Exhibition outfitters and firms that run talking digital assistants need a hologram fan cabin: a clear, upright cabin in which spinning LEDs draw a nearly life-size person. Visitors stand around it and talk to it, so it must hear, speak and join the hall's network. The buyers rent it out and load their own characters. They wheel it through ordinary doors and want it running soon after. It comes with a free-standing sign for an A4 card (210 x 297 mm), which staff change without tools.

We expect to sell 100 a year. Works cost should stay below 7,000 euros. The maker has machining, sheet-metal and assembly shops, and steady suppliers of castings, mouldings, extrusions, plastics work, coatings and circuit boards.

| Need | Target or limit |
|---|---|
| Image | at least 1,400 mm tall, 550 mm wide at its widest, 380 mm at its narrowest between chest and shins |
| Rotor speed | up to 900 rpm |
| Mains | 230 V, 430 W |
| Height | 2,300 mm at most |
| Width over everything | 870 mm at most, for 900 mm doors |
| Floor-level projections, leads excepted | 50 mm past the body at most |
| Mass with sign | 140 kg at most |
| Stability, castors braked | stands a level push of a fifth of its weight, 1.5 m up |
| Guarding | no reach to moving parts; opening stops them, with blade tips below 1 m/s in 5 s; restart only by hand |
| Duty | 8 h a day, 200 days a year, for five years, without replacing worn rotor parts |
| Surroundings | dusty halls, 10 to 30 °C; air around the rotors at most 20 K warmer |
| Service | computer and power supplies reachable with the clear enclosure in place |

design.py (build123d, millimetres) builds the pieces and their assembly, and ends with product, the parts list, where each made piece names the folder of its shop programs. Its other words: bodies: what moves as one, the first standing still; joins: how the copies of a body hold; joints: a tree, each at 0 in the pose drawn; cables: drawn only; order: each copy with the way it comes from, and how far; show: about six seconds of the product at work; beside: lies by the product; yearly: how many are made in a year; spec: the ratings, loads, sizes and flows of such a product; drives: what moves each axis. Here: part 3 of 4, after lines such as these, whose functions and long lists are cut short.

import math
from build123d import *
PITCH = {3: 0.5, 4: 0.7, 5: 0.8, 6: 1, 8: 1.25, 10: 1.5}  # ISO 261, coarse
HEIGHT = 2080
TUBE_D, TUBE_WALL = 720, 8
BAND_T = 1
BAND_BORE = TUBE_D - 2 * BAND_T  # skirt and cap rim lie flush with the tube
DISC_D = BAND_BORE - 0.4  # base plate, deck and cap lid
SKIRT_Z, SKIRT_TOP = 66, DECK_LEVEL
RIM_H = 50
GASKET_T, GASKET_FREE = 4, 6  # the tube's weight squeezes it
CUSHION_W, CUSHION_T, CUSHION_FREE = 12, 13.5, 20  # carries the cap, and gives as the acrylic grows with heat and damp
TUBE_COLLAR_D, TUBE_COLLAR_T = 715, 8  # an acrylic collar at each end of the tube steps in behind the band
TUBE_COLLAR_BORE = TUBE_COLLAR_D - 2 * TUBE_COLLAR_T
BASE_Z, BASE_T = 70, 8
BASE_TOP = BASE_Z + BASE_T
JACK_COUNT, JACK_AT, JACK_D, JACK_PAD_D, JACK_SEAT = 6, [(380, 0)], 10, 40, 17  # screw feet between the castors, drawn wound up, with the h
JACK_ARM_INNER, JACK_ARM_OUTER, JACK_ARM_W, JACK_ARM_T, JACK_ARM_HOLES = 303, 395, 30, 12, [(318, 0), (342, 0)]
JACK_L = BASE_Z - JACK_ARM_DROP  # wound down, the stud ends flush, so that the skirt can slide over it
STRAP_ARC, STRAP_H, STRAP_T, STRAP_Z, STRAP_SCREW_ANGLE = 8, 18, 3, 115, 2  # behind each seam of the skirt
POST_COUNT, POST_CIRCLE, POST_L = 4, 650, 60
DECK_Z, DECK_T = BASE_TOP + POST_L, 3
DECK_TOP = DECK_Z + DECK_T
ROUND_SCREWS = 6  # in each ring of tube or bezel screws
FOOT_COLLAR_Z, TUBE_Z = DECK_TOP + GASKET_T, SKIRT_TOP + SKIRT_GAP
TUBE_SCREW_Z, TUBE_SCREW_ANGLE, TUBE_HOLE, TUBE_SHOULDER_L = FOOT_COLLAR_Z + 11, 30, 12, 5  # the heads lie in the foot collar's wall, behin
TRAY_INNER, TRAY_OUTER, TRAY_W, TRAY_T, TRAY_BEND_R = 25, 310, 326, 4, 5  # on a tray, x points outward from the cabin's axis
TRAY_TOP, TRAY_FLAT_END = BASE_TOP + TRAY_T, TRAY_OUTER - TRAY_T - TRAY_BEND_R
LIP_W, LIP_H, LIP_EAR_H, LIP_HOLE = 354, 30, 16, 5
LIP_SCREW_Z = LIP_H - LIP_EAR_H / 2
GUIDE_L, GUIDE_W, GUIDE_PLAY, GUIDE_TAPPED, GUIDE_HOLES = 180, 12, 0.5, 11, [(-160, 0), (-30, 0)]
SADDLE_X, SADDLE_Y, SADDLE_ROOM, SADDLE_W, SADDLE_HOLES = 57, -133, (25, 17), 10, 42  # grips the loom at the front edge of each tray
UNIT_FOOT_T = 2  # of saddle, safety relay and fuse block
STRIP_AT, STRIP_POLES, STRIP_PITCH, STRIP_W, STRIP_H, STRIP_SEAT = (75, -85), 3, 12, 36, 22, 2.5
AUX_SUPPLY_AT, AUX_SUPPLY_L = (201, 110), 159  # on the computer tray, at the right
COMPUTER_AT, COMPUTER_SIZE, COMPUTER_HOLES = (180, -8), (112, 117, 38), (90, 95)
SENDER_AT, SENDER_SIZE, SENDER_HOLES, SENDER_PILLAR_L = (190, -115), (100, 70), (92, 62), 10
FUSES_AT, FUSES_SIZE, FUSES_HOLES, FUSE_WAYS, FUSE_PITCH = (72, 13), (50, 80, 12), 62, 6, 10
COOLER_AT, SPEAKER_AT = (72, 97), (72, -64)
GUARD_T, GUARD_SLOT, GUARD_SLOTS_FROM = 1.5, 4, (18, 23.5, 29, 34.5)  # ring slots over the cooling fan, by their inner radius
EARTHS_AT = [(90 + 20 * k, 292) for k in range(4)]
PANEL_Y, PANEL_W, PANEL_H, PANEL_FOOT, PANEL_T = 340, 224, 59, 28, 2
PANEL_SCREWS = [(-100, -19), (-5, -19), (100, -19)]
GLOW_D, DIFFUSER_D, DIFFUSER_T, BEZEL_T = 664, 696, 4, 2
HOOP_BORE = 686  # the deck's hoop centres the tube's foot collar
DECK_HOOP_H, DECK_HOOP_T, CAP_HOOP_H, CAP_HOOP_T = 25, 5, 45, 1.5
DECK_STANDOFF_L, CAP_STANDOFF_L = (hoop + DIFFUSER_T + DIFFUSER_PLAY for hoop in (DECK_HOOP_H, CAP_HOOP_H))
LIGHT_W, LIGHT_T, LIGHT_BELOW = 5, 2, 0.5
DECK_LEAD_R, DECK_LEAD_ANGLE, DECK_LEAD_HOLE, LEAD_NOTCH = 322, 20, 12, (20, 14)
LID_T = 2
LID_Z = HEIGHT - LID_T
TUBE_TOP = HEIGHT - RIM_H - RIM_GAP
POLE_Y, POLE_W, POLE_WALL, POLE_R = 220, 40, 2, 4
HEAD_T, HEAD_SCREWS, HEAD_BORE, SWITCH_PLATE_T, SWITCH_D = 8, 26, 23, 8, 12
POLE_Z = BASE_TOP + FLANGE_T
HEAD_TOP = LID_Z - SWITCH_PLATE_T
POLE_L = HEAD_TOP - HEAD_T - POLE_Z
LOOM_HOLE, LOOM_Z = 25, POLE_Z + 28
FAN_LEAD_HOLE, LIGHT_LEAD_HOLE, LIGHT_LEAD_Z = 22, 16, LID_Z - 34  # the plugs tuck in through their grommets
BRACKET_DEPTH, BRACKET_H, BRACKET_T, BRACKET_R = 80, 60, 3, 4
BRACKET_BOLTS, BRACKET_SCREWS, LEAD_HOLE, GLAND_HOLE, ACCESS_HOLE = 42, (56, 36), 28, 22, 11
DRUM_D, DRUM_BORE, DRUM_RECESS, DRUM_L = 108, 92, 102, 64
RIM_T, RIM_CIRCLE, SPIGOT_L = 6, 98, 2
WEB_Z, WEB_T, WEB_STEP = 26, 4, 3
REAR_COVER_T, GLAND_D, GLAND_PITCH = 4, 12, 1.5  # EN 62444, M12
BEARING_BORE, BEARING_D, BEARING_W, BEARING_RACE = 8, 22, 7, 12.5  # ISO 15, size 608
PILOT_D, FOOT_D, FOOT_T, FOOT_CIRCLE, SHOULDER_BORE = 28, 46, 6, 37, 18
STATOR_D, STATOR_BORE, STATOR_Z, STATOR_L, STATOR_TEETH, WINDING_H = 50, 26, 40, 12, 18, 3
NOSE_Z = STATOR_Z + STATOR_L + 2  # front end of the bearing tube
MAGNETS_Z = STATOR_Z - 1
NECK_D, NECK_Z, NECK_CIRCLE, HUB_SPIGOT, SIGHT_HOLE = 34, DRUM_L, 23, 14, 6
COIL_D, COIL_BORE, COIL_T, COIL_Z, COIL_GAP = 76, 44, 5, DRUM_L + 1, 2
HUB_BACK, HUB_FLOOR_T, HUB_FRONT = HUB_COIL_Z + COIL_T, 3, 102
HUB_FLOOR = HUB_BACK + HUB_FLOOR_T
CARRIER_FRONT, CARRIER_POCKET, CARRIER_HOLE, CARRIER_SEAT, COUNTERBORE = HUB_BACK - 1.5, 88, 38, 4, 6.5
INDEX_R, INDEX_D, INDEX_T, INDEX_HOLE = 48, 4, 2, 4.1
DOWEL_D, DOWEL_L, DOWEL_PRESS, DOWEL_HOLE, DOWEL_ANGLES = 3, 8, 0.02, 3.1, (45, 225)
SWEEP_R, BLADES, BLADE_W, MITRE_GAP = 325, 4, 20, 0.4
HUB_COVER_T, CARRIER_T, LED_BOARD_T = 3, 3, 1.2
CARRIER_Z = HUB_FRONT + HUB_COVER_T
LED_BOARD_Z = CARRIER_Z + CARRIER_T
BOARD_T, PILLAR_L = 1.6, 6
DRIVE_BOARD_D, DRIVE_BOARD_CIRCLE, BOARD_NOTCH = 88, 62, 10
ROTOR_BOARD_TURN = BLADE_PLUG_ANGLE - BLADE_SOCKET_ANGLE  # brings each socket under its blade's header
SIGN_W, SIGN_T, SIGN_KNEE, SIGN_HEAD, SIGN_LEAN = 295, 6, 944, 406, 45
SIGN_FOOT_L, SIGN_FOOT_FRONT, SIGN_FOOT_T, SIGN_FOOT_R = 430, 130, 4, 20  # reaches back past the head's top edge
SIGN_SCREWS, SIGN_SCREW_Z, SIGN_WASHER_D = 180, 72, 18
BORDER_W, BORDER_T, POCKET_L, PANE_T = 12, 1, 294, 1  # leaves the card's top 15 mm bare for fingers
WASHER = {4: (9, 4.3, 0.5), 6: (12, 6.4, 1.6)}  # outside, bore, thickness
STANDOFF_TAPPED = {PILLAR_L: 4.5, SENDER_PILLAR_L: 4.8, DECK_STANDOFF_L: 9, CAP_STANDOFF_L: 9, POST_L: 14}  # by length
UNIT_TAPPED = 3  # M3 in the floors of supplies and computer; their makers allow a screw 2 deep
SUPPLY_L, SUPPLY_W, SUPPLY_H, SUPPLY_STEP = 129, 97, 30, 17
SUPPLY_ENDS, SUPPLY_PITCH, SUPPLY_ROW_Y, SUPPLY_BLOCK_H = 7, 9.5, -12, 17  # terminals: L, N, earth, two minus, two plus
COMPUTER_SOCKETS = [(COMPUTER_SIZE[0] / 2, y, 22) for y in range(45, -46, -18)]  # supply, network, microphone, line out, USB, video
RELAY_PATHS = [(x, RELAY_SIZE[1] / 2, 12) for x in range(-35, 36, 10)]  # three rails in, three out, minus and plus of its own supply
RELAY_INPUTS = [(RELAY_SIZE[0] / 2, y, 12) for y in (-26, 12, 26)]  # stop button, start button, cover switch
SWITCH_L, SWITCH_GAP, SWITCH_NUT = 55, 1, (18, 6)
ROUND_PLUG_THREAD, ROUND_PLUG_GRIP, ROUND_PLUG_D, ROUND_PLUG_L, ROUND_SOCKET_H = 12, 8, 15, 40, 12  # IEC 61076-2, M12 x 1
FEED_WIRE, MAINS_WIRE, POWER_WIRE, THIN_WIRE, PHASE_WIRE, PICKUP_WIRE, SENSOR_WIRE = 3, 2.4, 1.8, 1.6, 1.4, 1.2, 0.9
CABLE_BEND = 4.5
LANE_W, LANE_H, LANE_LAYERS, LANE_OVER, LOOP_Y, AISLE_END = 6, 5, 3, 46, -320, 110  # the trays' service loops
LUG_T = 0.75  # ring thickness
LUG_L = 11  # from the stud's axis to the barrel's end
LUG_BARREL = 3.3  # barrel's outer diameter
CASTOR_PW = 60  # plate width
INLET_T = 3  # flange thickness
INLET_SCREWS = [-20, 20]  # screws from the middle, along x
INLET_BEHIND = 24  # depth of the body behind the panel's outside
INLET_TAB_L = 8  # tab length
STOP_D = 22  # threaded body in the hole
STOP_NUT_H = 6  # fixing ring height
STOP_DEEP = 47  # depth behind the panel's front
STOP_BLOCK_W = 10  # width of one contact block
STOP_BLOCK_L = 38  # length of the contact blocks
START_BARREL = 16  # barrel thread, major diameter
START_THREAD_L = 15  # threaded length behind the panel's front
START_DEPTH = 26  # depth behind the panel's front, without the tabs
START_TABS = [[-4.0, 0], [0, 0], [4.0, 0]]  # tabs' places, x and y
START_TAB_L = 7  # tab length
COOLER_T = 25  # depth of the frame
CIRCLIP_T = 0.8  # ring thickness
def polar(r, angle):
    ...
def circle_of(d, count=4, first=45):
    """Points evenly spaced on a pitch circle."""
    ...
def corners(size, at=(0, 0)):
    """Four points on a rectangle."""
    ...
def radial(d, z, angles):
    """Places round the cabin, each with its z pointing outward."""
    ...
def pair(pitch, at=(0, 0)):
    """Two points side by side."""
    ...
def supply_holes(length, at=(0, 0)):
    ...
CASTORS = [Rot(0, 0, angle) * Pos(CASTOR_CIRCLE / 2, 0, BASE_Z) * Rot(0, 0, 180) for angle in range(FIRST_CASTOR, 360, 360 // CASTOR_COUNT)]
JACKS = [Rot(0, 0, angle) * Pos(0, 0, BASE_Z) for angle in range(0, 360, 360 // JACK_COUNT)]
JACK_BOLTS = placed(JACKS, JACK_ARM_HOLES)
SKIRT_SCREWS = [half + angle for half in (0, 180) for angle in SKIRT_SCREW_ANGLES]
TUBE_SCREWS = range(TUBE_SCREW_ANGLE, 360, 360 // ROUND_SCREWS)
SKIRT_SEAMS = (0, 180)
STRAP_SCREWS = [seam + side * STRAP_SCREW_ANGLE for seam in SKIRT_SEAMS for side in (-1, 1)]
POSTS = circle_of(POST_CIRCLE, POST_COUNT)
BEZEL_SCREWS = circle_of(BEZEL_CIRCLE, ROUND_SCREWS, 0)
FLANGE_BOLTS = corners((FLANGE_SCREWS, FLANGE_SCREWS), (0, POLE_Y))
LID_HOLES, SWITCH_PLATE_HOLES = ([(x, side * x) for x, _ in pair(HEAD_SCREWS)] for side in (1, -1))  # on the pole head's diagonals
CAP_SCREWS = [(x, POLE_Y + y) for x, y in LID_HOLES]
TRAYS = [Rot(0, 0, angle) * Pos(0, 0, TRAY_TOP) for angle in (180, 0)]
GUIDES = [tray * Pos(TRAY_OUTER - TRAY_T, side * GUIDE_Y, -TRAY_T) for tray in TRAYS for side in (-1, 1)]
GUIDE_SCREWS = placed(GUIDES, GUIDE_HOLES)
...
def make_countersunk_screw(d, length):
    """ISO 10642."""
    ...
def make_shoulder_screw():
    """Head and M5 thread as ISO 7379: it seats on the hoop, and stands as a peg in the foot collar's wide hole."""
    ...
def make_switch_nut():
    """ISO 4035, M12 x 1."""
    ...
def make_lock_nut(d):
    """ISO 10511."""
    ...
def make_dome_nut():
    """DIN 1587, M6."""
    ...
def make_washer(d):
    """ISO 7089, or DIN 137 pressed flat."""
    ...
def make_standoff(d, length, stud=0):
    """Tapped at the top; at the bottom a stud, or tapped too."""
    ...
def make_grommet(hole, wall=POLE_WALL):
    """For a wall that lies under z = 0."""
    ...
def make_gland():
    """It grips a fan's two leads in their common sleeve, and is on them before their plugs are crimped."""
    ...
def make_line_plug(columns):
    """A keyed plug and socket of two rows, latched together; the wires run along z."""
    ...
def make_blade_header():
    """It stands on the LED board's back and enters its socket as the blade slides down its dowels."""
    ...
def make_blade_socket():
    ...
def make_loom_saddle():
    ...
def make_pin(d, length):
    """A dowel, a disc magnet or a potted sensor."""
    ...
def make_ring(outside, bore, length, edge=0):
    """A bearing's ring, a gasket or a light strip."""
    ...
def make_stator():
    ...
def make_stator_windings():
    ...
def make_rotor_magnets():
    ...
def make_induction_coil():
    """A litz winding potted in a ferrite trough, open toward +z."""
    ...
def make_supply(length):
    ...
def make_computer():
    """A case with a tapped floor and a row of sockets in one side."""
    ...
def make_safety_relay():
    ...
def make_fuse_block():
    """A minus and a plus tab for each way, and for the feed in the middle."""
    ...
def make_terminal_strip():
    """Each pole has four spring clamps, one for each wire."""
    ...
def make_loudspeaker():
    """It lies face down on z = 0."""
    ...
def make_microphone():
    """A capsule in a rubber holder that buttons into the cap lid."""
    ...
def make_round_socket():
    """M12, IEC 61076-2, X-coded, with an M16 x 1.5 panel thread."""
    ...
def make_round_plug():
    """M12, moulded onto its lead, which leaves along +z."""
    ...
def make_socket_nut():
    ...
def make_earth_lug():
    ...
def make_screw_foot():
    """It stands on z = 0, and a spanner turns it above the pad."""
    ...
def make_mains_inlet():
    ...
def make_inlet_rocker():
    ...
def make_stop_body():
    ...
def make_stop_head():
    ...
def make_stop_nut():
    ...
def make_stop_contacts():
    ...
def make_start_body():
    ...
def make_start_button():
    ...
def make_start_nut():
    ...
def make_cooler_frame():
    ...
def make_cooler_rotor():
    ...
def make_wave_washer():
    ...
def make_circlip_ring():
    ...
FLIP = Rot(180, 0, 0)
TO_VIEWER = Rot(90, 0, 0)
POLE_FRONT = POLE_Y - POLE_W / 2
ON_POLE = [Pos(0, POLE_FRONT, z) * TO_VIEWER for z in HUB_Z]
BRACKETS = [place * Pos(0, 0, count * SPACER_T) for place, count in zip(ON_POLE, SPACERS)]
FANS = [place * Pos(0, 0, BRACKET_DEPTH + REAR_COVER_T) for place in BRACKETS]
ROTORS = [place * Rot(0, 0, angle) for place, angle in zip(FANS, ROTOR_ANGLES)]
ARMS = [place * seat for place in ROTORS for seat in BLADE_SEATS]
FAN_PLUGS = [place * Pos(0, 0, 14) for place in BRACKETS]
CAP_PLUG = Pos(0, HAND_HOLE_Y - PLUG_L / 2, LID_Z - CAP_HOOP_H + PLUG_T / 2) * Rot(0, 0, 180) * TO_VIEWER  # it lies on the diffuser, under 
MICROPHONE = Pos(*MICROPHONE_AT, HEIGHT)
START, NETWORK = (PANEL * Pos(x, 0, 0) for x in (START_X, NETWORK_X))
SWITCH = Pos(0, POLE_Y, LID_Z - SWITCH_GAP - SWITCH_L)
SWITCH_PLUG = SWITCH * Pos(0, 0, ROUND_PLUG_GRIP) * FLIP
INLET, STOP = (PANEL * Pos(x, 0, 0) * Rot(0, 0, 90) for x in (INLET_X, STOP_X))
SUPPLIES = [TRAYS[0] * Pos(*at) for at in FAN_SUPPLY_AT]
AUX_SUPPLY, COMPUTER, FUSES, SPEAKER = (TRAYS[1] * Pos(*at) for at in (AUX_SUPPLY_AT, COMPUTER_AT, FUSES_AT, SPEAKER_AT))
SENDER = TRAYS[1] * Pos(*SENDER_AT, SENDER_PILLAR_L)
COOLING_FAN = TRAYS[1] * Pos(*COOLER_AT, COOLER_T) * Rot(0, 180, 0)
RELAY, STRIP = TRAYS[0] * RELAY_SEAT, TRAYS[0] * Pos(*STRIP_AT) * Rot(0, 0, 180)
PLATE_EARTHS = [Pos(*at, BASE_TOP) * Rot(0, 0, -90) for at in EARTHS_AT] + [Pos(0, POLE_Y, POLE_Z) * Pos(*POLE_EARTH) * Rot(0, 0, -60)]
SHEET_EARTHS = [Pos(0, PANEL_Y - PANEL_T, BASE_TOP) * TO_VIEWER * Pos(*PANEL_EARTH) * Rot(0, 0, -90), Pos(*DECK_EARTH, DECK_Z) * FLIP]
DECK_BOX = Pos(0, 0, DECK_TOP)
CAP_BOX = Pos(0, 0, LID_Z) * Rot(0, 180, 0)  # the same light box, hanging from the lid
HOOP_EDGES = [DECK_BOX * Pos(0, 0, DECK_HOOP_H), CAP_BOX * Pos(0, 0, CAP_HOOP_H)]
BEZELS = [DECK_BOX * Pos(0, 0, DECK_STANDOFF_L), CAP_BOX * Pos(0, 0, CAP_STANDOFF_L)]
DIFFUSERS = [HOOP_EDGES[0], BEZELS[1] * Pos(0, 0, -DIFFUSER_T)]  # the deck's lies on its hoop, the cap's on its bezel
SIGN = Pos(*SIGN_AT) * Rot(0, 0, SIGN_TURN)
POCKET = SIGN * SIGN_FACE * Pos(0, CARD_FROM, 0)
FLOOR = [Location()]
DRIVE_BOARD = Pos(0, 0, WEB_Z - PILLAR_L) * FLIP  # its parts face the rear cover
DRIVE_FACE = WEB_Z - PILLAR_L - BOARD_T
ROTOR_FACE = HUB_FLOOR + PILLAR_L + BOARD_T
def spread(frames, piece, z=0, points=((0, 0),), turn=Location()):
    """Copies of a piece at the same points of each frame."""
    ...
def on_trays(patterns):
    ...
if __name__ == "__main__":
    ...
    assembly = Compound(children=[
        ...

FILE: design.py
        *spread(JACKS, make_screw_foot(), -JACK_ARM_T - JACK_SEAT, JACK_AT),  # Screw foot
        *spread(GUIDES, make_tray_guide()),  # Tray guide
        *spread(GUIDES, make_cap_screw(4, 35), LIP_H, GUIDE_HOLES),  # Guide screw
        TRAYS[0] * make_power_tray(),  # Power tray-1
        TRAYS[1] * make_computer_tray(),  # Computer tray-1
        *spread(GUIDES, make_button_screw(4, 12), LIP_SCREW_Z, [(TRAY_T, 0)], Rot(0, 90, 0)),  # Tray screw
        COOLING_FAN * make_cooler_frame(),  # Cooling fan frame-1
        COOLING_FAN * make_cooler_rotor(),  # Cooling fan impeller-1
        TRAYS[1] * Pos(*COOLER_AT, COOLER_T) * make_cooling_fan_guard(),  # Cooling fan guard-1
        *spread(TRAYS[1:], make_countersunk_screw(4, 40), -TRAY_T, COOLER_SCREWS, FLIP),  # Cooling fan screw
        *spread(TRAYS[1:], make_lock_nut(4), COOLER_T + GUARD_T, COOLER_SCREWS),  # Cooling fan nut
        SPEAKER * make_loudspeaker(),  # Loudspeaker-1
        *spread(TRAYS[1:], make_countersunk_screw(3, 12), -TRAY_T, SPEAKER_SCREWS, FLIP),  # Loudspeaker screw
        *spread(TRAYS[1:], make_lock_nut(3), 3, SPEAKER_SCREWS),  # Loudspeaker nut
        *spread(SUPPLIES, make_supply(SUPPLY_L)),  # Fan supply
        AUX_SUPPLY * make_supply(AUX_SUPPLY_L),  # Light supply-1
        COMPUTER * make_computer(),  # Computer-1
        *spread(on_trays(UNIT_SCREWS), make_countersunk_screw(3, 6), -TRAY_T, turn=FLIP),  # Unit screw
        SENDER * make_sender_board(),  # Sender board-1
        *spread(TRAYS[1:], make_standoff(3, SENDER_PILLAR_L), 0, SENDER_SCREWS),  # Sender standoff
        *spread(TRAYS[1:], make_countersunk_screw(3, 8), -TRAY_T, SENDER_SCREWS, FLIP),  # Sender standoff screw
        *spread(TRAYS[1:], make_button_screw(3, 5), SENDER_PILLAR_L + BOARD_T, SENDER_SCREWS),  # Sender board screw
        RELAY * make_safety_relay(),  # Safety relay-1
        FUSES * make_fuse_block(),  # Fuse block-1
        *spread(on_trays([[at] for at in SADDLES_AT]), make_loom_saddle()),  # Loom clamp
        *spread(on_trays(FOOT_SCREWS), make_countersunk_screw(4, 12), -TRAY_T, turn=FLIP),  # Mounting screw
        *spread(on_trays(FOOT_SCREWS), make_lock_nut(4), UNIT_FOOT_T),  # Mounting nut
        STRIP * make_terminal_strip(),  # Terminal strip-1
        *spread(TRAYS[:1], make_cap_screw(3, 6), STRIP_SEAT, STRIP_SCREWS),  # Strip screw
        *spread(PLATE_EARTHS + SHEET_EARTHS, make_earth_lug()),  # Earth lug
        *spread(PLATE_EARTHS, make_washer(4), LUG_T),  # Earth washer
        *spread(PLATE_EARTHS, make_button_screw(4, 8), LUG_T + WASHER[4][2]),  # Earth screw
        *spread([place * Pos(0, 0, -t) for place, t in zip(SHEET_EARTHS, (PANEL_T, DECK_T))], make_button_screw(4, 10), turn=FLIP),  # Earth bolt
        *spread(SHEET_EARTHS, make_lock_nut(4), LUG_T),  # Earth nut
        Pos(0, PANEL_Y, BASE_TOP) * make_connector_panel(),  # Connector panel-1
        *spread(FLOOR, make_button_screw(4, 8), BASE_TOP + PANEL_T, PANEL_FEET),  # Panel screw
        INLET * make_mains_inlet(),  # Mains inlet-1
        INLET * make_inlet_rocker(),  # Mains rocker-1
        *spread([INLET], make_countersunk_screw(3, 10), INLET_T + 0.16, [(x, 0) for x in INLET_SCREWS]),  # Inlet screw
        *spread([INLET], make_lock_nut(3), -PANEL_T, [(x, 0) for x in INLET_SCREWS], FLIP),  # Inlet nut
        STOP * make_stop_body(),  # Emergency stop body-1
        STOP * make_stop_head(),  # Emergency stop head-1
        STOP * make_stop_nut(),  # Emergency stop nut-1
        STOP * make_stop_contacts(),  # Emergency stop contacts-1
        START * make_start_body(),  # Start switch-1
        START * make_start_button(),  # Start button-1
        START * make_start_nut(),  # Start switch nut-1
        NETWORK * make_round_socket(),  # Network socket-1
        NETWORK * make_socket_nut(),  # Network socket nut-1
        Pos(0, 0, SKIRT_Z) * make_skirt(),  # Skirt-1
        Pos(0, 0, SKIRT_Z) * make_rear_skirt(),  # Rear skirt-1
        *spread(radial(BAND_BORE + 2 * BAND_T, BASE_Z + BASE_T / 2, SKIRT_SCREWS), make_button_screw(4, 10)),  # Skirt screw
        *spread([Rot(0, 0, seam) for seam in SKIRT_SEAMS], make_seam_strap(), STRAP_Z - STRAP_H / 2),  # Seam strap
        *spread(radial(BAND_BORE + 2 * BAND_T, STRAP_Z, STRAP_SCREWS), make_button_screw(4, 6)),  # Seam screw
        MICROPHONE * make_microphone(),  # Microphone-1
        *spread(FLOOR, make_standoff(6, POST_L, 10), BASE_TOP, POSTS),  # Deck post
        Pos(0, 0, DECK_Z) * make_deck(),  # Deck-1

        DECK_BOX * make_deck_hoop(),  # Deck hoop-1
        *spread(FLOOR, make_button_screw(6, 12), DECK_TOP, POSTS),  # Deck screw
        *spread([DECK_BOX], make_standoff(3, DECK_STANDOFF_L), 0, BEZEL_SCREWS),  # Deck standoff
        *spread([CAP_BOX], make_standoff(3, CAP_STANDOFF_L), 0, BEZEL_SCREWS),  # Cap standoff
        *spread([Pos(0, 0, DECK_Z), CAP_BOX * Pos(0, 0, -LID_T)], make_button_screw(3, 8), 0, BEZEL_SCREWS, FLIP),  # Standoff screw, thread lock
        *spread(HOOP_EDGES, make_ring(HOOP_BORE - 0.1, HOOP_BORE - 2 * LIGHT_T, LIGHT_W), -LIGHT_BELOW - LIGHT_W),  # Light ring
        *spread(DIFFUSERS, make_diffuser()),  # Diffuser
        *spread(BEZELS, make_bezel()),  # Bezel
        *spread(BEZELS, make_button_screw(3, 8), BEZEL_T, BEZEL_SCREWS),  # Bezel screw, thread lock
        DECK_BOX * Pos(*polar(DECK_LEAD_R, DECK_LEAD_ANGLE)) * make_grommet(DECK_LEAD_HOLE, DECK_T),  # Deck grommet-1
        DECK_BOX * make_ring(TUBE_COLLAR_D, TUBE_COLLAR_BORE, GASKET_FREE),  # Tube gasket-1
        CAP_BOX * make_ring(DISC_D, DISC_D - 2 * CUSHION_W, CUSHION_FREE),  # Cap gasket-1
        Pos(0, 0, TUBE_Z) * make_clear_tube(),  # Clear tube-1
        Pos(0, 0, FOOT_COLLAR_Z) * make_foot_collar(),  # Foot collar-1
        Pos(0, 0, TUBE_TOP) * make_head_collar(),  # Head collar-1
        *spread(radial(HOOP_BORE + 2 * (DECK_HOOP_T + TUBE_SHOULDER_L), TUBE_SCREW_Z, TUBE_SCREWS), make_shoulder_screw()),  # Tube screw
        Pos(0, 0, LID_Z) * make_cap_lid(),  # Cap lid-1
        Pos(0, 0, HEIGHT - RIM_H) * make_cap_rim(),  # Cap rim-1
        CAP_BOX * make_cap_hoop(),  # Cap hoop-1
        CAP_BOX * make_cap_reflector(),  # Cap reflector-1
        Pos(0, 0, HEIGHT) * make_cap_cover(),  # Cap cover-1
        *spread(FLOOR, make_button_screw(6, 20), HEIGHT + LID_T, CAP_SCREWS),  # Lid screw
        Pos(0, POLE_Y, BASE_TOP) * make_pole_flange(),  # Pole flange-1
        Pos(0, POLE_Y, POLE_Z) * make_pole(),  # Pole-1
        Pos(0, POLE_Y, POLE_Z + POLE_L) * make_pole_head(),  # Pole head-1
        *spread(FLOOR, make_cap_screw(8, 16), POLE_Z, FLANGE_BOLTS),  # Flange screw, thread lock
        Pos(0, POLE_Y, HEAD_TOP) * make_switch_plate(),  # Switch plate-1
        *spread([Pos(0, POLE_Y)], make_countersunk_screw(4, 16), LID_Z, SWITCH_PLATE_HOLES),  # Switch plate screw
        SWITCH * make_pin(SWITCH_D, SWITCH_L),  # Cover switch-1
        Pos(0, POLE_Y, HEAD_TOP) * FLIP * make_switch_nut(),  # Cover switch nut-1
        SWITCH_PLUG * make_round_plug(),  # Cover switch plug-1
        Pos(0, POLE_FRONT, LOOM_Z) * TO_VIEWER * make_grommet(LOOM_HOLE),  # Loom grommet-1
        Pos(0, POLE_FRONT + POLE_W, LIGHT_LEAD_Z) * TO_VIEWER * FLIP * make_grommet(LIGHT_LEAD_HOLE),  # Light lead grommet-1
        *spread(ON_POLE, make_grommet(FAN_LEAD_HOLE)),  # Fan lead grommet
        *spread(FAN_PLUGS, make_line_plug(4)),  # Fan plug
        CAP_PLUG * make_line_plug(2),  # Cap light plug-1
        *spread(ON_POLE[::2], make_spacer()),  # Spacer
        *spread(BRACKETS, make_fan_bracket()),  # Fan bracket
        *spread(BRACKETS[::2], make_cap_screw(6, 70), BRACKET_T, BOLT_PAIR),  # Long bracket bolt
        *spread(BRACKETS[1:2], make_cap_screw(6, 55), BRACKET_T, BOLT_PAIR),  # Short bracket bolt
        *spread(ON_POLE, make_pole_sleeve(), -POLE_W, BOLT_PAIR),  # Pole sleeve
        *spread(ON_POLE, make_washer(6), -POLE_W, BOLT_PAIR, FLIP),  # Bracket washer
        *spread(ON_POLE, make_lock_nut(6), -POLE_W - WASHER[6][2], BOLT_PAIR, FLIP),  # Bracket nut
        *spread(BRACKETS, make_button_screw(4, 10), BRACKET_DEPTH - BRACKET_T, corners(BRACKET_SCREWS), FLIP),  # Fan screw, thread lock
        *spread(FANS, make_motor_housing()),  # Motor housing
        *spread(FANS, make_rear_cover()),  # Rear cover
        *spread(FANS, make_gland(), -REAR_COVER_T, turn=FLIP),  # Cable gland
        *spread(FANS, make_cap_screw(3, 10), -REAR_COVER_T, circle_of(RIM_CIRCLE), FLIP),  # Cover screw, thread lock
        *spread(FANS, make_bearing_tube()),  # Bearing tube
        *spread(FANS, make_cap_screw(3, 10), WEB_Z, circle_of(FOOT_CIRCLE), FLIP),  # Motor screw, thread lock
        *spread(FANS, make_stator(), STATOR_Z),  # Motor stator
        *spread(FANS, make_stator_windings(), STATOR_Z),  # Motor windings
        *spread(FANS, make_ring(BEARING_D, BEARING_RACE + 0.1, BEARING_W, 0.3), NOSE_Z - BEARING_W),  # Front bearing outer ring
        *spread(ROTORS, make_ring(BEARING_RACE, BEARING_BORE, BEARING_W, 0.3), NOSE_Z - BEARING_W),  # Front bearing inner ring
        *spread(FANS, make_ring(BEARING_D, BEARING_RACE + 0.1, BEARING_W, 0.3), WEB_Z),  # Rear bearing outer ring
        *spread(ROTORS, make_ring(BEARING_RACE, BEARING_BORE, BEARING_W, 0.3), WEB_Z),  # Rear bearing inner ring
        *spread(ROTORS, make_bearing_sleeve(), WEB_Z + BEARING_W),  # Bearing sleeve
        *spread(FANS, make_wave_washer(), WEB_Z + BEARING_W),  # Wave washer
        *spread(ROTORS, make_circlip_ring(), WEB_Z - CIRCLIP_T),  # Circlip
        *spread(FANS, make_standoff(3, PILLAR_L, 6), WEB_Z, circle_of(DRIVE_BOARD_CIRCLE), FLIP),  # Drive board standoff
        *spread(FANS, make_drive_board(), turn=DRIVE_BOARD),  # Drive board
        *spread(FANS, make_button_screw(3, 5), DRIVE_FACE, circle_of(DRIVE_BOARD_CIRCLE), FLIP),  # Drive board screw, thread lock
        *spread(FANS, make_coil_carrier()),  # Coil carrier
        *spread(FANS, make_cap_screw(3, 10), DRUM_L + CARRIER_SEAT, circle_of(RIM_CIRCLE)),  # Carrier screw, thread lock
        *spread(FANS, make_induction_coil(), COIL_Z),  # Fixed coil
        *spread(FANS, make_pin(INDEX_D, INDEX_T), CARRIER_FRONT - INDEX_T, [(0, INDEX_R)]),  # Index magnet
        *spread(ROTORS, make_rotor_shaft()),  # Rotor shaft
        *spread(ROTORS, make_motor_bell()),  # Motor bell
        *spread(ROTORS, make_rotor_magnets(), MAGNETS_Z),  # Motor rotor magnets
        *spread(ROTORS, make_hub()),  # Hub
        *spread(ROTORS, make_cap_screw(3, 20), HUB_FLOOR, circle_of(NECK_CIRCLE)),  # Hub screw, thread lock
        *spread(ROTORS, make_induction_coil(), HUB_BACK, turn=FLIP),  # Turning coil
        *spread(ROTORS, make_pin(INDEX_D, 2 * HUB_FLOOR_T), HUB_BACK, [HUB_SENSOR]),  # Index encoder Hall sensor
        *spread(ROTORS, make_standoff(3, PILLAR_L, 6), HUB_FLOOR, HUB_PILLARS),  # Rotor board standoff
        *spread(ROTORS, make_rotor_board(), HUB_FLOOR + PILLAR_L, turn=Rot(0, 0, ROTOR_BOARD_TURN)),  # Rotor board
        *spread(ARMS, make_blade_socket(), ROTOR_FACE, turn=BLADE_PLUG),  # Blade socket
        *spread(ROTORS, make_button_screw(3, 5), ROTOR_FACE, HUB_PILLARS),  # Rotor board screw, thread lock
        *spread(ROTORS, make_pin(DOWEL_D, DOWEL_L), CARRIER_Z - 0.5 - DOWEL_L, DOWELS),  # Dowel
        *spread(ROTORS, make_hub_cover(), HUB_FRONT),  # Hub cover
        *spread(ROTORS, make_pin(DOWEL_D, DOWEL_L), HUB_FRONT, COVER_DOWELS),  # Blade dowel
        *spread(ARMS, make_blade_carrier(), CARRIER_Z),  # Blade carrier
        *spread(ARMS, make_led_board(), LED_BOARD_Z),  # LED board
        *spread(ARMS, make_blade_header(), LED_BOARD_Z, turn=BLADE_PLUG * FLIP),  # Blade header
        *spread(ARMS, make_button_screw(3, 12), LED_BOARD_Z + LED_BOARD_T, ROOT_SCREWS + ARM_SCREWS),  # Blade screw, thread lock
        *spread(ARMS, make_lock_nut(3), HUB_FRONT, ARM_SCREWS, FLIP),  # Blade nut
        SIGN * make_sign_foot(),  # Sign foot-1
        SIGN * Pos(0, 0, SIGN_FOOT_T) * TO_VIEWER * make_sign_tongue(),  # Sign tongue-1
        SIGN * make_sign_upright(),  # Sign upright-1
        *spread([SIGN * TO_VIEWER], make_button_screw(6, 18), -SIGN_T, SIGN_HOLES, FLIP),  # Sign screw
        *spread([SIGN * TO_VIEWER], make_ring(SIGN_WASHER_D, *WASHER[6][1:]), SIGN_FOOT_T, SIGN_HOLES),  # Sign washer
        *spread([SIGN * TO_VIEWER], make_dome_nut(), SIGN_FOOT_T + WASHER[6][2], SIGN_HOLES),  # Sign nut
        POCKET * make_sign_border(),  # Sign border-1
        POCKET * Pos(0, 0, BORDER_T) * make_sign_pane(),  # Sign pane-1
        POCKET * make_sign_card(),  # Sign card-1
    ])


# ---------------------------------------------------------------- Pieces

def made(folder, material, finish, **more):
    return {"folder": folder, "material": material, "finish": finish, **more}


def bought(name, material, finish, grams, **more):
    return {"bought": name, "material": material, "finish": finish, "grams": grams, **more}


def thread(male, d, start, end, at=(0, 0), pitch=None):
    return {"male": male, "d": d, "pitch": pitch or PITCH[d], "from": [*at, start], "to": [*at, end]}


def tapped_floor(points):
    return [thread(False, 3, 0, UNIT_TAPPED, at) for at in points]


def standoff(d, length, stud, grams):
    deep = STANDOFF_TAPPED[length]
    ends = [thread(False, d, length, length - deep), thread(True, d, 0, -stud) if stud else thread(False, d, 0, deep)]
    return bought(f"hexagon standoff M{d} x {length}, {'male' if stud else 'female'}-female, brass", "brass", "nickel", grams, threads=ends)


STEEL, SHEET, STAINLESS = "mild steel S235", "steel DC01", "stainless steel 304"
ALLOY, SHEET_ALLOY = "aluminium 6061-T6", "aluminium 5052-H32"
BLACK, WHITE, ANODISED, DARK_MIRROR = "black paint", "white paint", "black anodised", "blackened steel"
CASTOR = "swivel castor with brake, 50 x 20 rubber, plate 60 x 60, 40 kg"
SCREW_FOOT = "levelling foot M10 x 48 with hexagon, 40 mm steel pad"
COOLER = "axial fan 80 x 80 x 25, ribbed frame, 12 V 2 W, 64 m3/h"
MAINS = "IEC appliance inlet with switch and fuse, C14, 10 A, screwed"
STOP_BUTTON = "emergency stop button 22 mm, 40 mm head, twist release, 2 NC"
START_SWITCH = "panel push button 16 mm, momentary, flush, 3 A"
SOCKET = "M12 Ethernet panel socket, X-coded"
MOTOR = "frameless brushless outrunner motor 50 x 12, 50 KV, 24 V, 0.36 N m, N35SH"
COIL = "ferrite-backed induction coil 76 x 44 x 5, 60 W"
SOCKET_THREADS = [thread(True, 16, 0, -10, pitch=1.5), thread(False, ROUND_PLUG_THREAD, ROUND_SOCKET_H, ROUND_SOCKET_H - ROUND_PLUG_GRIP - 1, pitch=1)]
SOCKET_NUT_THREADS = [thread(False, 16, -PANEL_T, -PANEL_T - 3, pitch=1.5)]

PIECES = {
    "Base plate": made("base_plate", STEEL, BLACK),
    "Foot arm": made("foot_arm", STEEL, BLACK),
    "Connector panel": made("connector_panel", SHEET, BLACK),
    "Skirt": made("skirt", STAINLESS, "polished stainless steel"),
    "Rear skirt": made("rear_skirt", STAINLESS, "polished stainless steel"),
    "Seam strap": made("seam_strap", STAINLESS, "stainless steel"),
    "Power tray": made("power_tray", SHEET_ALLOY, "aluminium"),
    "Computer tray": made("computer_tray", SHEET_ALLOY, "aluminium"),
    "Cooling fan guard": made("cooling_fan_guard", STAINLESS, "stainless steel"),
    "Tray guide": made("tray_guide", ALLOY, "aluminium"),
    "Deck": made("deck", SHEET, WHITE),
    "Deck hoop": made("deck_hoop", STEEL, WHITE),
    "Diffuser": made("diffuser", "acrylic", "#1670ff plastic"),
    "Bezel": made("bezel", SHEET_ALLOY, ANODISED),
    "Clear tube": made("clear_tube", "acrylic", "clear"),
    "Foot collar": made("foot_collar", "acrylic", "clear"),
    "Head collar": made("head_collar", "acrylic", "clear"),
    "Cap lid": made("cap_lid", STAINLESS, DARK_MIRROR),
    "Cap cover": made("cap_cover", STAINLESS, DARK_MIRROR),
    "Cap rim": made("cap_rim", STAINLESS, DARK_MIRROR),
    "Cap hoop": made("cap_hoop", STAINLESS, "stainless steel"),
    "Cap reflector": made("cap_reflector", "PET", "white plastic"),
    "Pole": made("pole", STEEL, BLACK),
    "Pole sleeve": made("pole_sleeve", STEEL, "zinc steel"),
    "Pole flange": made("pole_flange", STEEL, BLACK),
    "Pole head": made("pole_head", STEEL, BLACK),
    "Switch plate": made("switch_plate", ALLOY, "aluminium"),
    "Spacer": made("spacer", ALLOY, ANODISED),
    "Fan bracket": made("fan_bracket", "aluminium 6063-T6", ANODISED),
    "Motor housing": made("motor_housing", ALLOY, ANODISED),
    "Rear cover": made("rear_cover", ALLOY, ANODISED),
    "Bearing tube": made("bearing_tube", ALLOY, "aluminium"),
    "Coil carrier": made("coil_carrier", "phenolic laminate", "black plastic"),
    "Rotor shaft": made("rotor_shaft", "alloy steel 42CrMo4", "blackened steel"),
    "Bearing sleeve": made("bearing_sleeve", "free-cutting steel 11SMnPb30", "blackened steel"),
    "Motor bell": made("motor_bell", "free-cutting steel 11SMnPb30", "blackened steel"),
    "Hub": made("hub", ALLOY, ANODISED),
    "Hub cover": made("hub_cover", ALLOY, ANODISED),
    "Blade carrier": made("blade_carrier", ALLOY, ANODISED),
    "Sender board": made("sender_board", "FR4", "green"),
    "Drive board": made("drive_board", "FR4", "green"),
    "Rotor board": made("rotor_board", "FR4", "green"),
    "LED board": made("led_board", "FR4", "black"),
    "Sign foot": made("sign_foot", STEEL, WHITE),
    "Sign tongue": made("sign_tongue", STEEL, WHITE),
    "Sign upright": made("sign_upright", SHEET_ALLOY, WHITE),
    "Sign pane": made("sign_pane", "PET", "clear"),
    "Sign card": made("sign_card", "card", "#ecdc96 card"),
    "Sign border": bought("double-sided acrylic mounting tape 12 x 1, laid as a U", "acrylic", "light grey plastic", 7),
    "Castor plate": bought(CASTOR, "zinc steel", "zinc steel", 86),
    "Castor fork": bought(CASTOR, "zinc steel", "zinc steel", 111),
    "Castor wheel": bought(CASTOR, "rubber", "grey", 33),
    "Castor pedal": bought(CASTOR, "zinc steel", "black lacquer", 26),
    "Screw foot": bought(SCREW_FOOT, "zinc steel", "zinc steel", 113, threads=[thread(True, JACK_D, JACK_SEAT, JACK_L)]),
    "Cooling fan frame": bought(COOLER, "pbt, glass-filled", "black plastic", 43.5),
    "Cooling fan impeller": bought(COOLER, "pbt, glass-filled", "dark grey plastic", 30),
    "Loudspeaker": bought("rear-mounting speech loudspeaker 2.5 inch, 4 ohm, 5 W", "zinc steel", "zinc steel", 138),
    "Microphone": bought("electret microphone 6 mm in a rubber panel holder", "rubber", "black rubber", 2),
    "Fan supply": bought("enclosed power supply 24 V 108 W, 4.5 A, 129 x 97 x 30", "aluminium", "aluminium", 340, threads=tapped_floor(supply_holes(SUPPLY_L))),
    "Light supply": bought("enclosed power supply 12 V 150 W, 12.5 A, 159 x 97 x 30", "aluminium", "aluminium", 480, threads=tapped_floor(supply_holes(AUX_SUPPLY_L))),
    "Computer": bought("mini computer with graphics processor, 12 V 60 W", "aluminium", "dark grey paint", 500, threads=tapped_floor(corners(COMPUTER_HOLES))),
    "Safety relay": bought("safety relay, two channels, monitored start, three paths of two force-guided contacts 6 A, supply 12 V DC", "pbt", "yellow plastic", 210),
    "Terminal strip": bought("push-button terminal strip, 3 poles of 4 clamps, 0.5 to 4 mm2, 500 V, 32 A", "pa6", "white plastic", 21),
    "Fuse block": bought("12 V distribution block, six ways with self-resetting fuses, 15 A", "pbt", "black plastic", 45),
    "Loom clamp": bought("cable clamp, nylon saddle 25 x 17 with foam lining, for two M4", "pa6", "black plastic", 3),
    "Earth lug": bought("bare ring terminal 0.5 to 1.5 mm2, M4", "copper, tinned", "tin", 0.56),
    "Fan plug": bought("wire-to-wire connector Micro-Fit 3.0, 8 poles, 5 A, both halves", "pa6", "black plastic", 5),  # plug and socket as one
    "Cap light plug": bought("wire-to-wire connector Micro-Fit 3.0, 4 poles, 5 A, both halves", "pa6", "black plastic", 3),  # plug and socket as one
    "Blade header": bought("board stacking header 2 x 6, 2 mm pitch, 19.2 high, surface mount, 2 A a pin", "pa6", "black plastic", 0.7),
    "Blade socket": bought("board socket 2 x 6, 2 mm pitch, 4.5 high, surface mount, 2 A a pin", "pa6", "black plastic", 0.4),
    "Mains inlet": bought(MAINS, "pa6", "black plastic", 28),
    "Mains rocker": bought(MAINS, "pc", "red plastic", 1.5),
    "Emergency stop body": bought(STOP_BUTTON, "pa6", "black plastic", 14, threads=[thread(True, STOP_D, -13, -0.5, pitch=1.5)]),
    "Emergency stop head": bought(STOP_BUTTON, "pa6", "red plastic", 9),
    "Emergency stop nut": bought(STOP_BUTTON, "pa6", "grey plastic", 4, threads=[thread(False, STOP_D, -PANEL_T - STOP_NUT_H, -PANEL_T, pitch=1.5)]),
    "Emergency stop contacts": bought(STOP_BUTTON, "pa6", "grey plastic", 28),
    "Start switch": bought(START_SWITCH, STAINLESS, "stainless steel", 13.7, threads=[thread(True, START_BARREL, 0, -START_THREAD_L, pitch=1)]),
    "Start button": bought(START_SWITCH, STAINLESS, "stainless steel", 2.3),
    "Start switch nut": bought(START_SWITCH, "nickel brass", "nickel", 2.4, threads=[thread(False, START_BARREL, -PANEL_T, -PANEL_T - 3, pitch=1)]),
    "Network socket": bought(SOCKET, "nickel brass", "nickel", 22, threads=SOCKET_THREADS),
    "Network socket nut": bought(SOCKET, "nickel brass", "nickel", 3, threads=SOCKET_NUT_THREADS),
    "Cover switch plug": bought("M12 cable connector, female, A-coded, 4 poles, 4 A", "pa6", "black plastic", 14, threads=[thread(False, ROUND_PLUG_THREAD, 0, ROUND_PLUG_GRIP, pitch=1)]),
    "Cover switch": bought("inductive safety switch M12 x 1, flush, 4 mm range, plug-in, two self-tested outputs, 12 V 50 mA", "nickel brass", "nickel", 22, threads=[thread(True, SWITCH_D, 0, SWITCH_L, pitch=1)]),
    "Light ring": bought("self-adhesive blue LED strip 5 mm, 2.17 m, 12 V 20 W", "silicone", "#9fd8ff plastic", 60),
    "Tube gasket": bought("closed-cell EPDM foam strip 8 x 6, cut to length and joined", "foam", "dark grey rubber", 13),
    "Cap gasket": bought("soft polyurethane foam strip 12 x 20, self-adhesive, cut to length", "foam", "dark grey rubber", 20),
    "Loom grommet": bought("rubber grommet for a 25 mm hole, 25 x 19, 2 mm panel", "rubber", "black rubber", 3, flexible=True),
    "Light lead grommet": bought("rubber grommet for a 16 mm hole, 16 x 12, 2 mm panel", "rubber", "black rubber", 1.4, flexible=True),
    "Fan lead grommet": bought("rubber grommet for a 22 mm hole, 22 x 18, 2 mm panel", "rubber", "black rubber", 2, flexible=True),
    "Deck grommet": bought("rubber grommet for a 12 mm hole, 12 x 8, 3 mm panel", "rubber", "black rubber", 1, flexible=True),
    "Motor stator": bought(MOTOR, "laminated silicon steel", "steel", 90),
    "Motor windings": bought(MOTOR, "copper", "copper", 45),
    "Motor rotor magnets": bought(MOTOR, "neodymium magnets", "nickel", 33),
    "Fixed coil": bought(COIL + ", 12 uH", "copper and ferrite", "copper", 65),
    "Turning coil": bought(COIL + ", 27 uH, receiver", "copper and ferrite", "copper", 65),
    "Index magnet": {"bought": "MAGNET 4x2"},
    "Index encoder Hall sensor": bought("Hall switch potted in a 4 mm sleeve, 3.3 V, one pulse a turn", "epoxy", "black plastic", 0.3),
    "Wave washer": bought("wave spring washer for bearing 608, 21.6 x 17.8 x 0.3, 30 N", "spring steel", "bright steel", 0.28, flexible=True),
    "Circlip": bought("shaft circlip DIN 471 8 x 0.8, groove 7.6 x 0.9", "spring steel", "blackened spring steel", 0.24, flexible=True),
    "Tube screw": bought("shoulder screw 6 x 5, M5, hexagon socket", STAINLESS, "stainless steel", 5.5, threads=[thread(True, 5, -TUBE_SHOULDER_L, -TUBE_SHOULDER_L - 9.5)]),
    "Sign washer": bought("large washer ISO 7093 M6, 18 x 1.6", "zinc steel", "zinc steel", 2.8),
    "Deck post": standoff(6, POST_L, 10, 42),
    "Deck standoff": standoff(3, DECK_STANDOFF_L, 0, 5.7),
    "Cap standoff": standoff(3, CAP_STANDOFF_L, 0, 10),
    "Sender standoff": standoff(3, SENDER_PILLAR_L, 0, 1.7),
    "Drive board standoff": standoff(3, PILLAR_L, 6, 1.4),
    "Rotor board standoff": standoff(3, PILLAR_L, 6, 1.4),
}
STANDARD_PARTS = {
    "BEARING 608": [f"{end} bearing {ring} ring" for end in ("Front", "Rear") for ring in ("outer", "inner")],
    "ISO2338 3x8": ["Dowel", "Blade dowel"],
    "ISO4762 M3x6": ["Strip screw"],
    "ISO4762 M3x10": ["Cover screw, thread lock", "Motor screw, thread lock", "Carrier screw, thread lock"],
    "ISO4762 M3x20": ["Hub screw, thread lock"],
    "ISO4762 M4x35": ["Guide screw"],
    "ISO4762 M6x8": ["Castor screw"],
    "ISO4762 M6x20": ["Foot arm screw"],
    "ISO4762 M6x55": ["Short bracket bolt"],
    "ISO4762 M6x70": ["Long bracket bolt"],
    "ISO4762 M8x16": ["Flange screw, thread lock"],
    "ISO7380 M3x5": ["Drive board screw, thread lock", "Rotor board screw, thread lock", "Sender board screw"],
    "ISO7380 M3x8": ["Standoff screw, thread lock", "Bezel screw, thread lock"],
    "ISO7380 M3x12": ["Blade screw, thread lock"],
    "ISO7380 M4x6": ["Seam screw"],
    "ISO7380 M4x8": ["Earth screw", "Panel screw"],
    "ISO7380 M4x10": ["Earth bolt", "Skirt screw", "Fan screw, thread lock"],
    "ISO7380 M4x12": ["Tray screw"],
    "ISO7380 M6x12": ["Deck screw"],
    "ISO7380 M6x18": ["Sign screw"],
    "ISO7380 M6x20": ["Lid screw"],
    "ISO10642 M3x6": ["Unit screw"],
    "ISO10642 M3x8": ["Sender standoff screw"],
    "ISO10642 M3x10": ["Inlet screw"],
    "ISO10642 M3x12": ["Loudspeaker screw"],
    "ISO10642 M4x12": ["Mounting screw"],
    "ISO10642 M4x16": ["Switch plate screw"],
    "ISO10642 M4x40": ["Cooling fan screw"],
    "ISO4035 M12x1": ["Cover switch nut"],
    "ISO10511 M3": ["Blade nut", "Loudspeaker nut", "Inlet nut"],
    "ISO10511 M4": ["Cooling fan nut", "Earth nut", "Mounting nut"],
    "ISO7040 M6": ["Bracket nut"],
    "ISO7089 M6": ["Bracket washer"],
    "DIN137 M4": ["Earth washer"],
    "DIN1587 M6": ["Sign nut"],
    "GLAND M12": ["Cable gland"],
}
PIECES.update({name: {"bought": standard} for standard, names in STANDARD_PARTS.items() for name in names})


# ---------------------------------------------------------------- Bodies, joins and order

AXES = ["top rotor", "middle rotor", "bottom rotor"]
ABOVE, BELOW, FRONT, BACK = [0, 0, 1], [0, 0, -1], [0, -1, 0], [0, 1, 0]


def point(frame, x=0, y=0, z=0):
    return [round(v, 2) for v in (frame * Pos(x, y, z)).position]


def heading(frame, x=0, y=0, z=1):
    return [round(v, 5) for v in (frame * Pos(x, y, z)).position - frame.position]


def some(name, count=1, lot=0):
    """The copies of a piece in one of several equal lots."""
    return [f"{name}-{lot * count + n + 1}" for n in range(count)]


def each(lot, *names):
    return [f"{name}-{lot + 1}" for name in names]


def put(copies, way=None, travel=40, **more):
    step = {"put": [copies] if isinstance(copies, str) else copies, **more}
    return {**step, "from": way, "travel": travel} if way else step


def group(name, *steps):
    return {"group": name, "steps": list(steps)}


def put_round(name, angles):
    return [put(copy, heading(place), 30) for copy, place in zip(some(name, len(angles)), radial(TUBE_D, 0, angles))]


ROTOR_PIECES = {
    "Rotor shaft": 1, "Motor bell": 1, "Motor rotor magnets": 1, "Front bearing inner ring": 1, "Rear bearing inner ring": 1, "Circlip": 1,
    "Hub": 1, "Hub screw, thread lock": 4, "Turning coil": 1, "Index encoder Hall sensor": 1, "Dowel": 2, "Hub cover": 1,
    "Rotor board": 1, "Rotor board standoff": 4, "Rotor board screw, thread lock": 4, "Blade socket": BLADES, "Bearing sleeve": 1,
    "Blade carrier": BLADES, "LED board": BLADES, "Blade header": BLADES, "Blade dowel": 2 * BLADES, "Blade screw, thread lock": 4 * BLADES, "Blade nut": 2 * BLADES}
FAN_JOINS = [
    ("Motor stator", "Bearing tube", "glue"), ("Front bearing outer ring", "Bearing tube", "press"),
    ("Rotor shaft", "Motor bell", "press"), ("Motor rotor magnets", "Motor bell", "glue"),
    ("Front bearing inner ring", "Rotor shaft", "press"), ("Rear bearing inner ring", "Rotor shaft", "press"),
    ("Fixed coil", "Coil carrier", "glue"), ("Index magnet", "Coil carrier", "glue"),
    ("Turning coil", "Hub", "glue"), ("Index encoder Hall sensor", "Hub", "glue")]


def fan_order(k):
    blades = range(BLADES * k, BLADES * (k + 1))
    return [
        group(f"bell {k}", put(each(k, "Motor bell")), put(each(k, "Rotor shaft"), BACK), put(each(k, "Motor rotor magnets"), BACK)),
        group(f"motor {k}", put(each(k, "Bearing tube")),
              put(each(k, "Front bearing outer ring", "Front bearing inner ring"), FRONT),
              put(each(k, "Motor stator", "Motor windings"), FRONT),
              put(f"@bell {k}", FRONT),
              put(each(k, "Bearing sleeve", "Wave washer"), BACK),
              put(each(k, "Rear bearing outer ring", "Rear bearing inner ring"), BACK),
              put(each(k, "Circlip"), BACK)),
        group(f"carrier {k}", put(each(k, "Coil carrier")), put(each(k, "Fixed coil", "Index magnet"), FRONT)),
        group(f"hub {k}", put(each(k, "Hub")),
              put(each(k, "Turning coil"), BACK),
              put(each(k, "Index encoder Hall sensor"), path=[[0, -4, 0], heading(ROTORS[k], *polar(8, ROTOR_BOARD_TURN), 0), [0, -40, 0]]),
              put(some("Dowel", 2, k) + some("Rotor board standoff", 4, k), FRONT)),  # standoffs with thread lock
        group(f"rotor board {k}", put(each(k, "Rotor board")), put(some("Blade socket", BLADES, k), FRONT)),
        group(f"hub cover {k}", put(each(k, "Hub cover")), put(some("Blade dowel", 2 * BLADES, k), FRONT)),
        *[group(f"blade {n}", put(each(n, "LED board")), put(each(n, "Blade header"), BACK), put(each(n, "Blade carrier"), BACK))
          for n in blades],  # bonded on two pins through the dowel holes
        group(f"fan {k}", put(each(k, "Motor housing")),
              put(f"@motor {k}", FRONT, 60), put(some("Motor screw, thread lock", 4, k), BACK, 60),
              put(f"@carrier {k}", FRONT), put(some("Carrier screw, thread lock", 4, k), FRONT),
              put(some("Drive board standoff", 4, k), BACK), put(each(k, "Drive board"), BACK),
              put(some("Drive board screw, thread lock", 4, k), BACK),
              put(each(k, "Rear cover"), BACK), put(some("Cover screw, thread lock", 4, k) + each(k, "Cable gland"), BACK),
              put(f"@hub {k}", FRONT), put(some("Hub screw, thread lock", 4, k), FRONT, 60),
              put(f"@rotor board {k}", FRONT), put(some("Rotor board screw, thread lock", 4, k), FRONT),
              put(f"@hub cover {k}", FRONT),
              *[step for n in blades for step in (put(f"@blade {n}", FRONT), put(some("Blade screw, thread lock", 4, n), FRONT))],
              put(some("Blade nut", 2 * BLADES, k), BACK)),
    ]

def mount_order(k, spacers, bolts):
    return [
        *[put(spacer, FRONT) for spacer in spacers], put(each(k, "Fan bracket"), FRONT), put(bolts, FRONT, 160),
        put(some("Pole sleeve", 2, k), BACK, 60), put(some("Bracket washer", 2, k), BACK), put(some("Bracket nut", 2, k), BACK),
        put(f"@fan {k}", FRONT, 150), put(some("Fan screw, thread lock", 4, k), BACK, 150), put(each(k, "Fan plug"), ABOVE, 60)]  # its halves come on their leads


def earth_order(k):
    return [put(copy, ABOVE, 80) for copy in each(k, "Earth lug", "Earth washer", "Earth screw")]


def light_order(k, way, travel):
    return [put(each(k, "Diffuser"), way, travel), put(each(k, "Bezel"), way, travel), put(some("Bezel screw, thread lock", ROUND_SCREWS, k), way)]


def tray_order(k, units):
    return [put(units + each(k, "Loom clamp"), ABOVE), put(some("Unit screw", sum(map(len, UNIT_SCREWS[:k + 1])))[-len(UNIT_SCREWS[k]):], BELOW),
            put(some("Mounting screw", 4, k), BELOW), put(some("Mounting nut", 4, k), ABOVE)]


SEAM_STEPS = put_round("Seam screw", STRAP_SCREWS)  # the middle two hold the straps to the rear skirt
ORDER = [
    *[step for k in range(len(AXES)) for step in fan_order(k)],
    group("pole", put("Pole flange-1"), put("Pole-1", ABOVE), put("Pole head-1", ABOVE),
          put(["Loom grommet-1", *some("Fan lead grommet", len(AXES))], FRONT), put("Light lead grommet-1", BACK), *earth_order(len(EARTHS_AT))),
    group("deck", put("Deck-1"), put("Deck hoop-1", ABOVE), put("Deck grommet-1", BELOW), put("Light ring-1", ABOVE),
          put(some("Standoff screw, thread lock", ROUND_SCREWS), BELOW), put(some("Deck standoff", ROUND_SCREWS), ABOVE), put("Tube gasket-1", ABOVE),
          put("Earth bolt-2", ABOVE), put("Earth lug-7", BELOW), put("Earth nut-2", BELOW)),
    group("cap", put("Cap lid-1"), put("Cap hoop-1", BELOW), put("Cap rim-1", BELOW, 60), put("Cap reflector-1", BELOW, 60), put("Light ring-2", BELOW),
          put(some("Standoff screw, thread lock", ROUND_SCREWS, 1), ABOVE), put(some("Cap standoff", ROUND_SCREWS), BELOW, 60),
          put("Cap gasket-1", BELOW, 60), put("Microphone-1", ABOVE), *light_order(1, BELOW, 40)),
    group("cover switch", put("Switch plate-1"), *[put(copy, BELOW, 60) for copy in each(0, "Cover switch", "Cover switch nut", "Cover switch plug")]),
    group("tube", put("Clear tube-1"), put("Head collar-1", ABOVE), put("Foot collar-1", BELOW)),  # cemented in a ring jig
    group("tray 0", put("Power tray-1"), *tray_order(0, [*some("Fan supply", len(AXES)), "Safety relay-1", "Terminal strip-1"]), put(some("Strip screw", 2), ABOVE)),
    group("tray 1", put("Computer tray-1"), put(["Cooling fan frame-1", "Cooling fan impeller-1"], ABOVE), put(["Cooling fan guard-1", "Loudspeaker-1", *some("Sender standoff", 4)], ABOVE),
          put(some("Cooling fan screw", 4) + some("Loudspeaker screw", 4) + some("Sender standoff screw", 4), BELOW, 60),
          put(some("Cooling fan nut", 4) + some("Loudspeaker nut", 4) + ["Sender board-1"], ABOVE), put(some("Sender board screw", 4), ABOVE),
          *tray_order(1, ["Light supply-1", "Computer-1", "Fuse block-1"])),
    group("panel", put("Connector panel-1"), put(["Mains inlet-1", "Mains rocker-1"], BACK), put(some("Inlet screw", 2) + ["Earth bolt-1"], BACK),
          put("Earth lug-6", FRONT), put(some("Inlet nut", 2) + ["Earth nut-1"], FRONT),
          put("Network socket-1", BACK), put("Network socket nut-1", FRONT),
          put(["Start switch-1", "Start button-1"], BACK), put("Start switch nut-1", FRONT),
          put(["Emergency stop body-1", "Emergency stop head-1"], BACK), put("Emergency stop nut-1", FRONT), put("Emergency stop contacts-1", FRONT)),
    group("rear skirt", put("Rear skirt-1"), put("Seam strap-1", [-1, 0, 0]), put("Seam strap-2", [1, 0, 0]), *SEAM_STEPS[1:3]),
    put("Base plate-1"),
    *[put(each(k, "Castor plate", "Castor fork", "Castor wheel", "Castor pedal"), BELOW) for k in range(len(CASTORS))],
    *[put(some("Castor screw", 4, k)[n::2], path=[[0, 0, -20], heading(castor, 0, side * CASTOR_PW, 0)])  # with thread lock
      for k, castor in enumerate(CASTORS) for n, side in enumerate((-1, 1))],
    put(some("Foot arm", JACK_COUNT), BELOW), put(some("Foot arm screw", len(JACK_BOLTS)), BELOW),  # with thread lock
    put("@pole", ABOVE, 140), put(some("Flange screw, thread lock", 4), ABOVE, 140),
    put("@panel", ABOVE), put(some("Panel screw", len(PANEL_SCREWS)), ABOVE, 140),
    *[step for k in range(len(EARTHS_AT)) for step in earth_order(k)], put(some("Tray guide", len(GUIDES)), ABOVE, 140),
    put(some("Guide screw", len(GUIDE_SCREWS)) + some("Deck post", POST_COUNT), ABOVE, 140),
    put("@deck", ABOVE, HEIGHT), put(some("Deck screw", POST_COUNT), ABOVE, 80), *light_order(0, ABOVE, HEIGHT),
    *[put(copies, heading(tray, 1, 0, 0), DISC_D / 2) for k, tray in enumerate(TRAYS) for copies in (f"@tray {k}", some("Tray screw", 2, k))],
    put("@cover switch", ABOVE, 120), put(some("Switch plate screw", 2), ABOVE),
    *mount_order(1, [], some("Short bracket bolt", 2)),
    *mount_order(0, ["Spacer-1"], some("Long bracket bolt", 2)),
    *mount_order(2, ["Spacer-2"], some("Long bracket bolt", 2, 1)),
    put("@tube", ABOVE, HEIGHT), *put_round("Tube screw", TUBE_SCREWS),
    put("@rear skirt", BACK, TUBE_D), put("Skirt-1", FRONT, TUBE_D), *put_round("Skirt screw", SKIRT_SCREWS), *SEAM_STEPS[::3],
    put(some("Screw foot", JACK_COUNT), BELOW, 80),
    put("@cap", ABOVE, 80), put("Cap light plug-1", ABOVE, 80), put("Cap cover-1", ABOVE), put(some("Lid screw", 2), ABOVE),
    group("sign pocket", put("Sign border-1"), put("Sign pane-1", heading(POCKET))),
    group("sign stand", put("Sign foot-1"), put("Sign tongue-1", ABOVE), put("Sign upright-1", heading(SIGN, 0, 1, 0)),
          put(some("Sign screw", 2), heading(SIGN, 0, 1, 0)), *[put(some(name, 2), heading(SIGN, 0, -1, 0)) for name in ("Sign washer", "Sign nut")],
          put("@sign pocket", heading(POCKET)), put("Sign card-1", heading(POCKET, 0, 1, 0), SIGN_HEAD)),
    put("@sign stand", ABOVE),
]


# ---------------------------------------------------------------- Cables

def cable(d, colour, *corners, body="cabin", frame=Location()):
    """A cable along straight runs, with each corner rounded."""
    spots = [(frame * Pos(*corner)).position for corner in corners]
    runs = [b - a for a, b in zip(spots, spots[1:])]
    wanted = [0, *[CABLE_BEND * d * math.tan(math.radians(a.get_angle(b)) / 2) for a, b in zip(runs, runs[1:])], 0]
    room = [min(1, 0.98 * run.length / max(a + b, d)) for run, a, b in zip(runs, wanted, wanted[1:])]
    cut = [max(want, 0.1) * min(room[max(k - 1, 0):k + 1]) for k, want in enumerate(wanted)]
    through = []
    for k, way in enumerate(run.normalized() for run in runs):
        for spot in (spots[k] + way * cut[k], spots[k + 1] - way * cut[k + 1]):
            through.append([body, [round(v, 2) for v in spot], [round(v, 3) for v in way]])
    return {"d": d, "finish": f"{colour} plastic", "through": through}


def twin(d, starts, way, ends=((), ())):
    """A black and a red wire that leave their terminals and run side by side."""
    return [cable(d, colour, *start, *[Vector(*spot) + Vector(1, 1, 1) * side * 0.36 * d for spot in way], *end)
            for colour, start, end, side in zip(("black", "red"), starts, ends, (-1, 1))]


def port(frame, at, out, reach, level=None):
    """The first corners of a lead in the base: its terminal, straight out, and up to its level over the base plate."""
    tip = (frame * Pos(*at)).position
    knee = tip + Vector(*heading(frame, *out)) * reach
    return [tip, knee, Vector(knee.X, knee.Y, BASE_TOP + level)] if level else [tip, knee]


def onward(lead, x=None, y=None):
    """A lead goes on at its level, along x and then along y."""
    if x is not None:
        lead = [*lead, Vector(x, lead[-1].Y, lead[-1].Z)]
    return lead if y is None else [*lead, Vector(lead[-1].X, y, lead[-1].Z)]


def bight(first, second, y):
    """Two leads meet in a run along x."""
    return onward(first, y=y) + onward(second, y=y)[::-1]


def over(lane):
    """The level at which a lane's lead crosses the units of its tray."""
    return LANE_OVER + lane % LANE_LAYERS * LANE_H


def service_loop(tray, lane):
    """Down into a tray's clamp, round a bight in front and back along the aisle to the pole: it lets the tray come right out."""
    (column, layer), side = divmod(lane, LANE_LAYERS), 2 * tray - 1
    x, y = side * (SADDLE_X + (1.5 - column) * LANE_W), SADDLE_Y + 30 - layer * LANE_H
    down = [Vector(x, y, BASE_TOP + over(lane)), Vector(x, y, TRAY_TOP + (layer + 0.6) * LANE_H)]
    return onward(onward(down, y=LOOP_Y + column * LANE_W), side * (column + 0.5) * LANE_W, AISLE_END)


def between_trays(lane):
    return service_loop(0, lane) + service_loop(1, lane)[::-1]


def past_the_pole(x, level):
    return [Vector(x, POLE_Y + y, BASE_TOP + level) for y in (-POLE_W, POLE_W)]


def terminal(supply, k, level=None, shift=0, reach=14):
    length = AUX_SUPPLY_L if supply is AUX_SUPPLY else SUPPLY_L
    return port(supply, (length / 2 - 6.2, SUPPLY_ROW_Y + (k - SUPPLY_ENDS // 2) * SUPPLY_PITCH + shift, SUPPLY_BLOCK_H + FEED_WIRE / 2), (1, 0, 0), reach, level)


def twelve_volts(way, level):
    """Minus and plus of one way of the fuse block; way 0 is its feed."""
    return [port(FUSES, (x, y, FUSES_SIZE[2] + 6), ABOVE, level - TRAY_T - FUSES_SIZE[2] - 6) for x, y in pair(FUSES_SIZE[0] - 14, (0, way * FUSE_PITCH))]


def earth_lug(frame, reach=12, level=None):
    return port(frame, (LUG_L, 0, LUG_BARREL / 2), (1, 0, 0), reach, level)


def strip_clamp(pole, clamp, level):
    """Clamps 0 and 1 of a pole face the front, 2 and 3 the back."""
    side, across = 2 * (clamp // 2) - 1, (clamp % 2 - 0.5) * STRIP_PITCH / 2
    return port(STRIP, ((pole - 1) * STRIP_PITCH + across, side * STRIP_W / 2, 6), (0, side, 0), 12, level)


def relay_path(k, level):
    return port(RELAY, Vector(*RELAY_PATHS[k]) - (0, 3, 0), BACK, 18, level)


def relay_input(k, reach, level=None):
    return port(RELAY, Vector(*RELAY_INPUTS[k]) - (3, 0, 0), (1, 0, 0), reach, level)


def inlet_tab(x, y, reach):
    return port(INLET, (x, y, -INLET_BEHIND - INLET_TAB_L), BELOW, reach)


def start_tab(k, reach):
    return port(START, (*START_TABS[k], -START_DEPTH - START_TAB_L), BELOW, reach)


def stop_terminal(block, end):
    """A core leaves one end of a contact block, and passes behind it."""
    lead = port(STOP, (block * STOP_BLOCK_W / 2, end * (STOP_BLOCK_L / 2 - 5.5), 8 - STOP_DEEP), (0, end, 0), 11)
    return onward(lead, y=PANEL_Y - STOP_DEEP - 8)


def computer_socket(k, reach, level=None):
    return port(COMPUTER, Vector(*COMPUTER_SOCKETS[k]) - (3.5, 0, 0), (1, 0, 0), reach, level)


def sender_edge(side, y, high, reach, level=None):
    return port(SENDER, (side * SENDER_SIZE[0] / 2, y, BOARD_T + high), (side, 0, 0), reach, level)
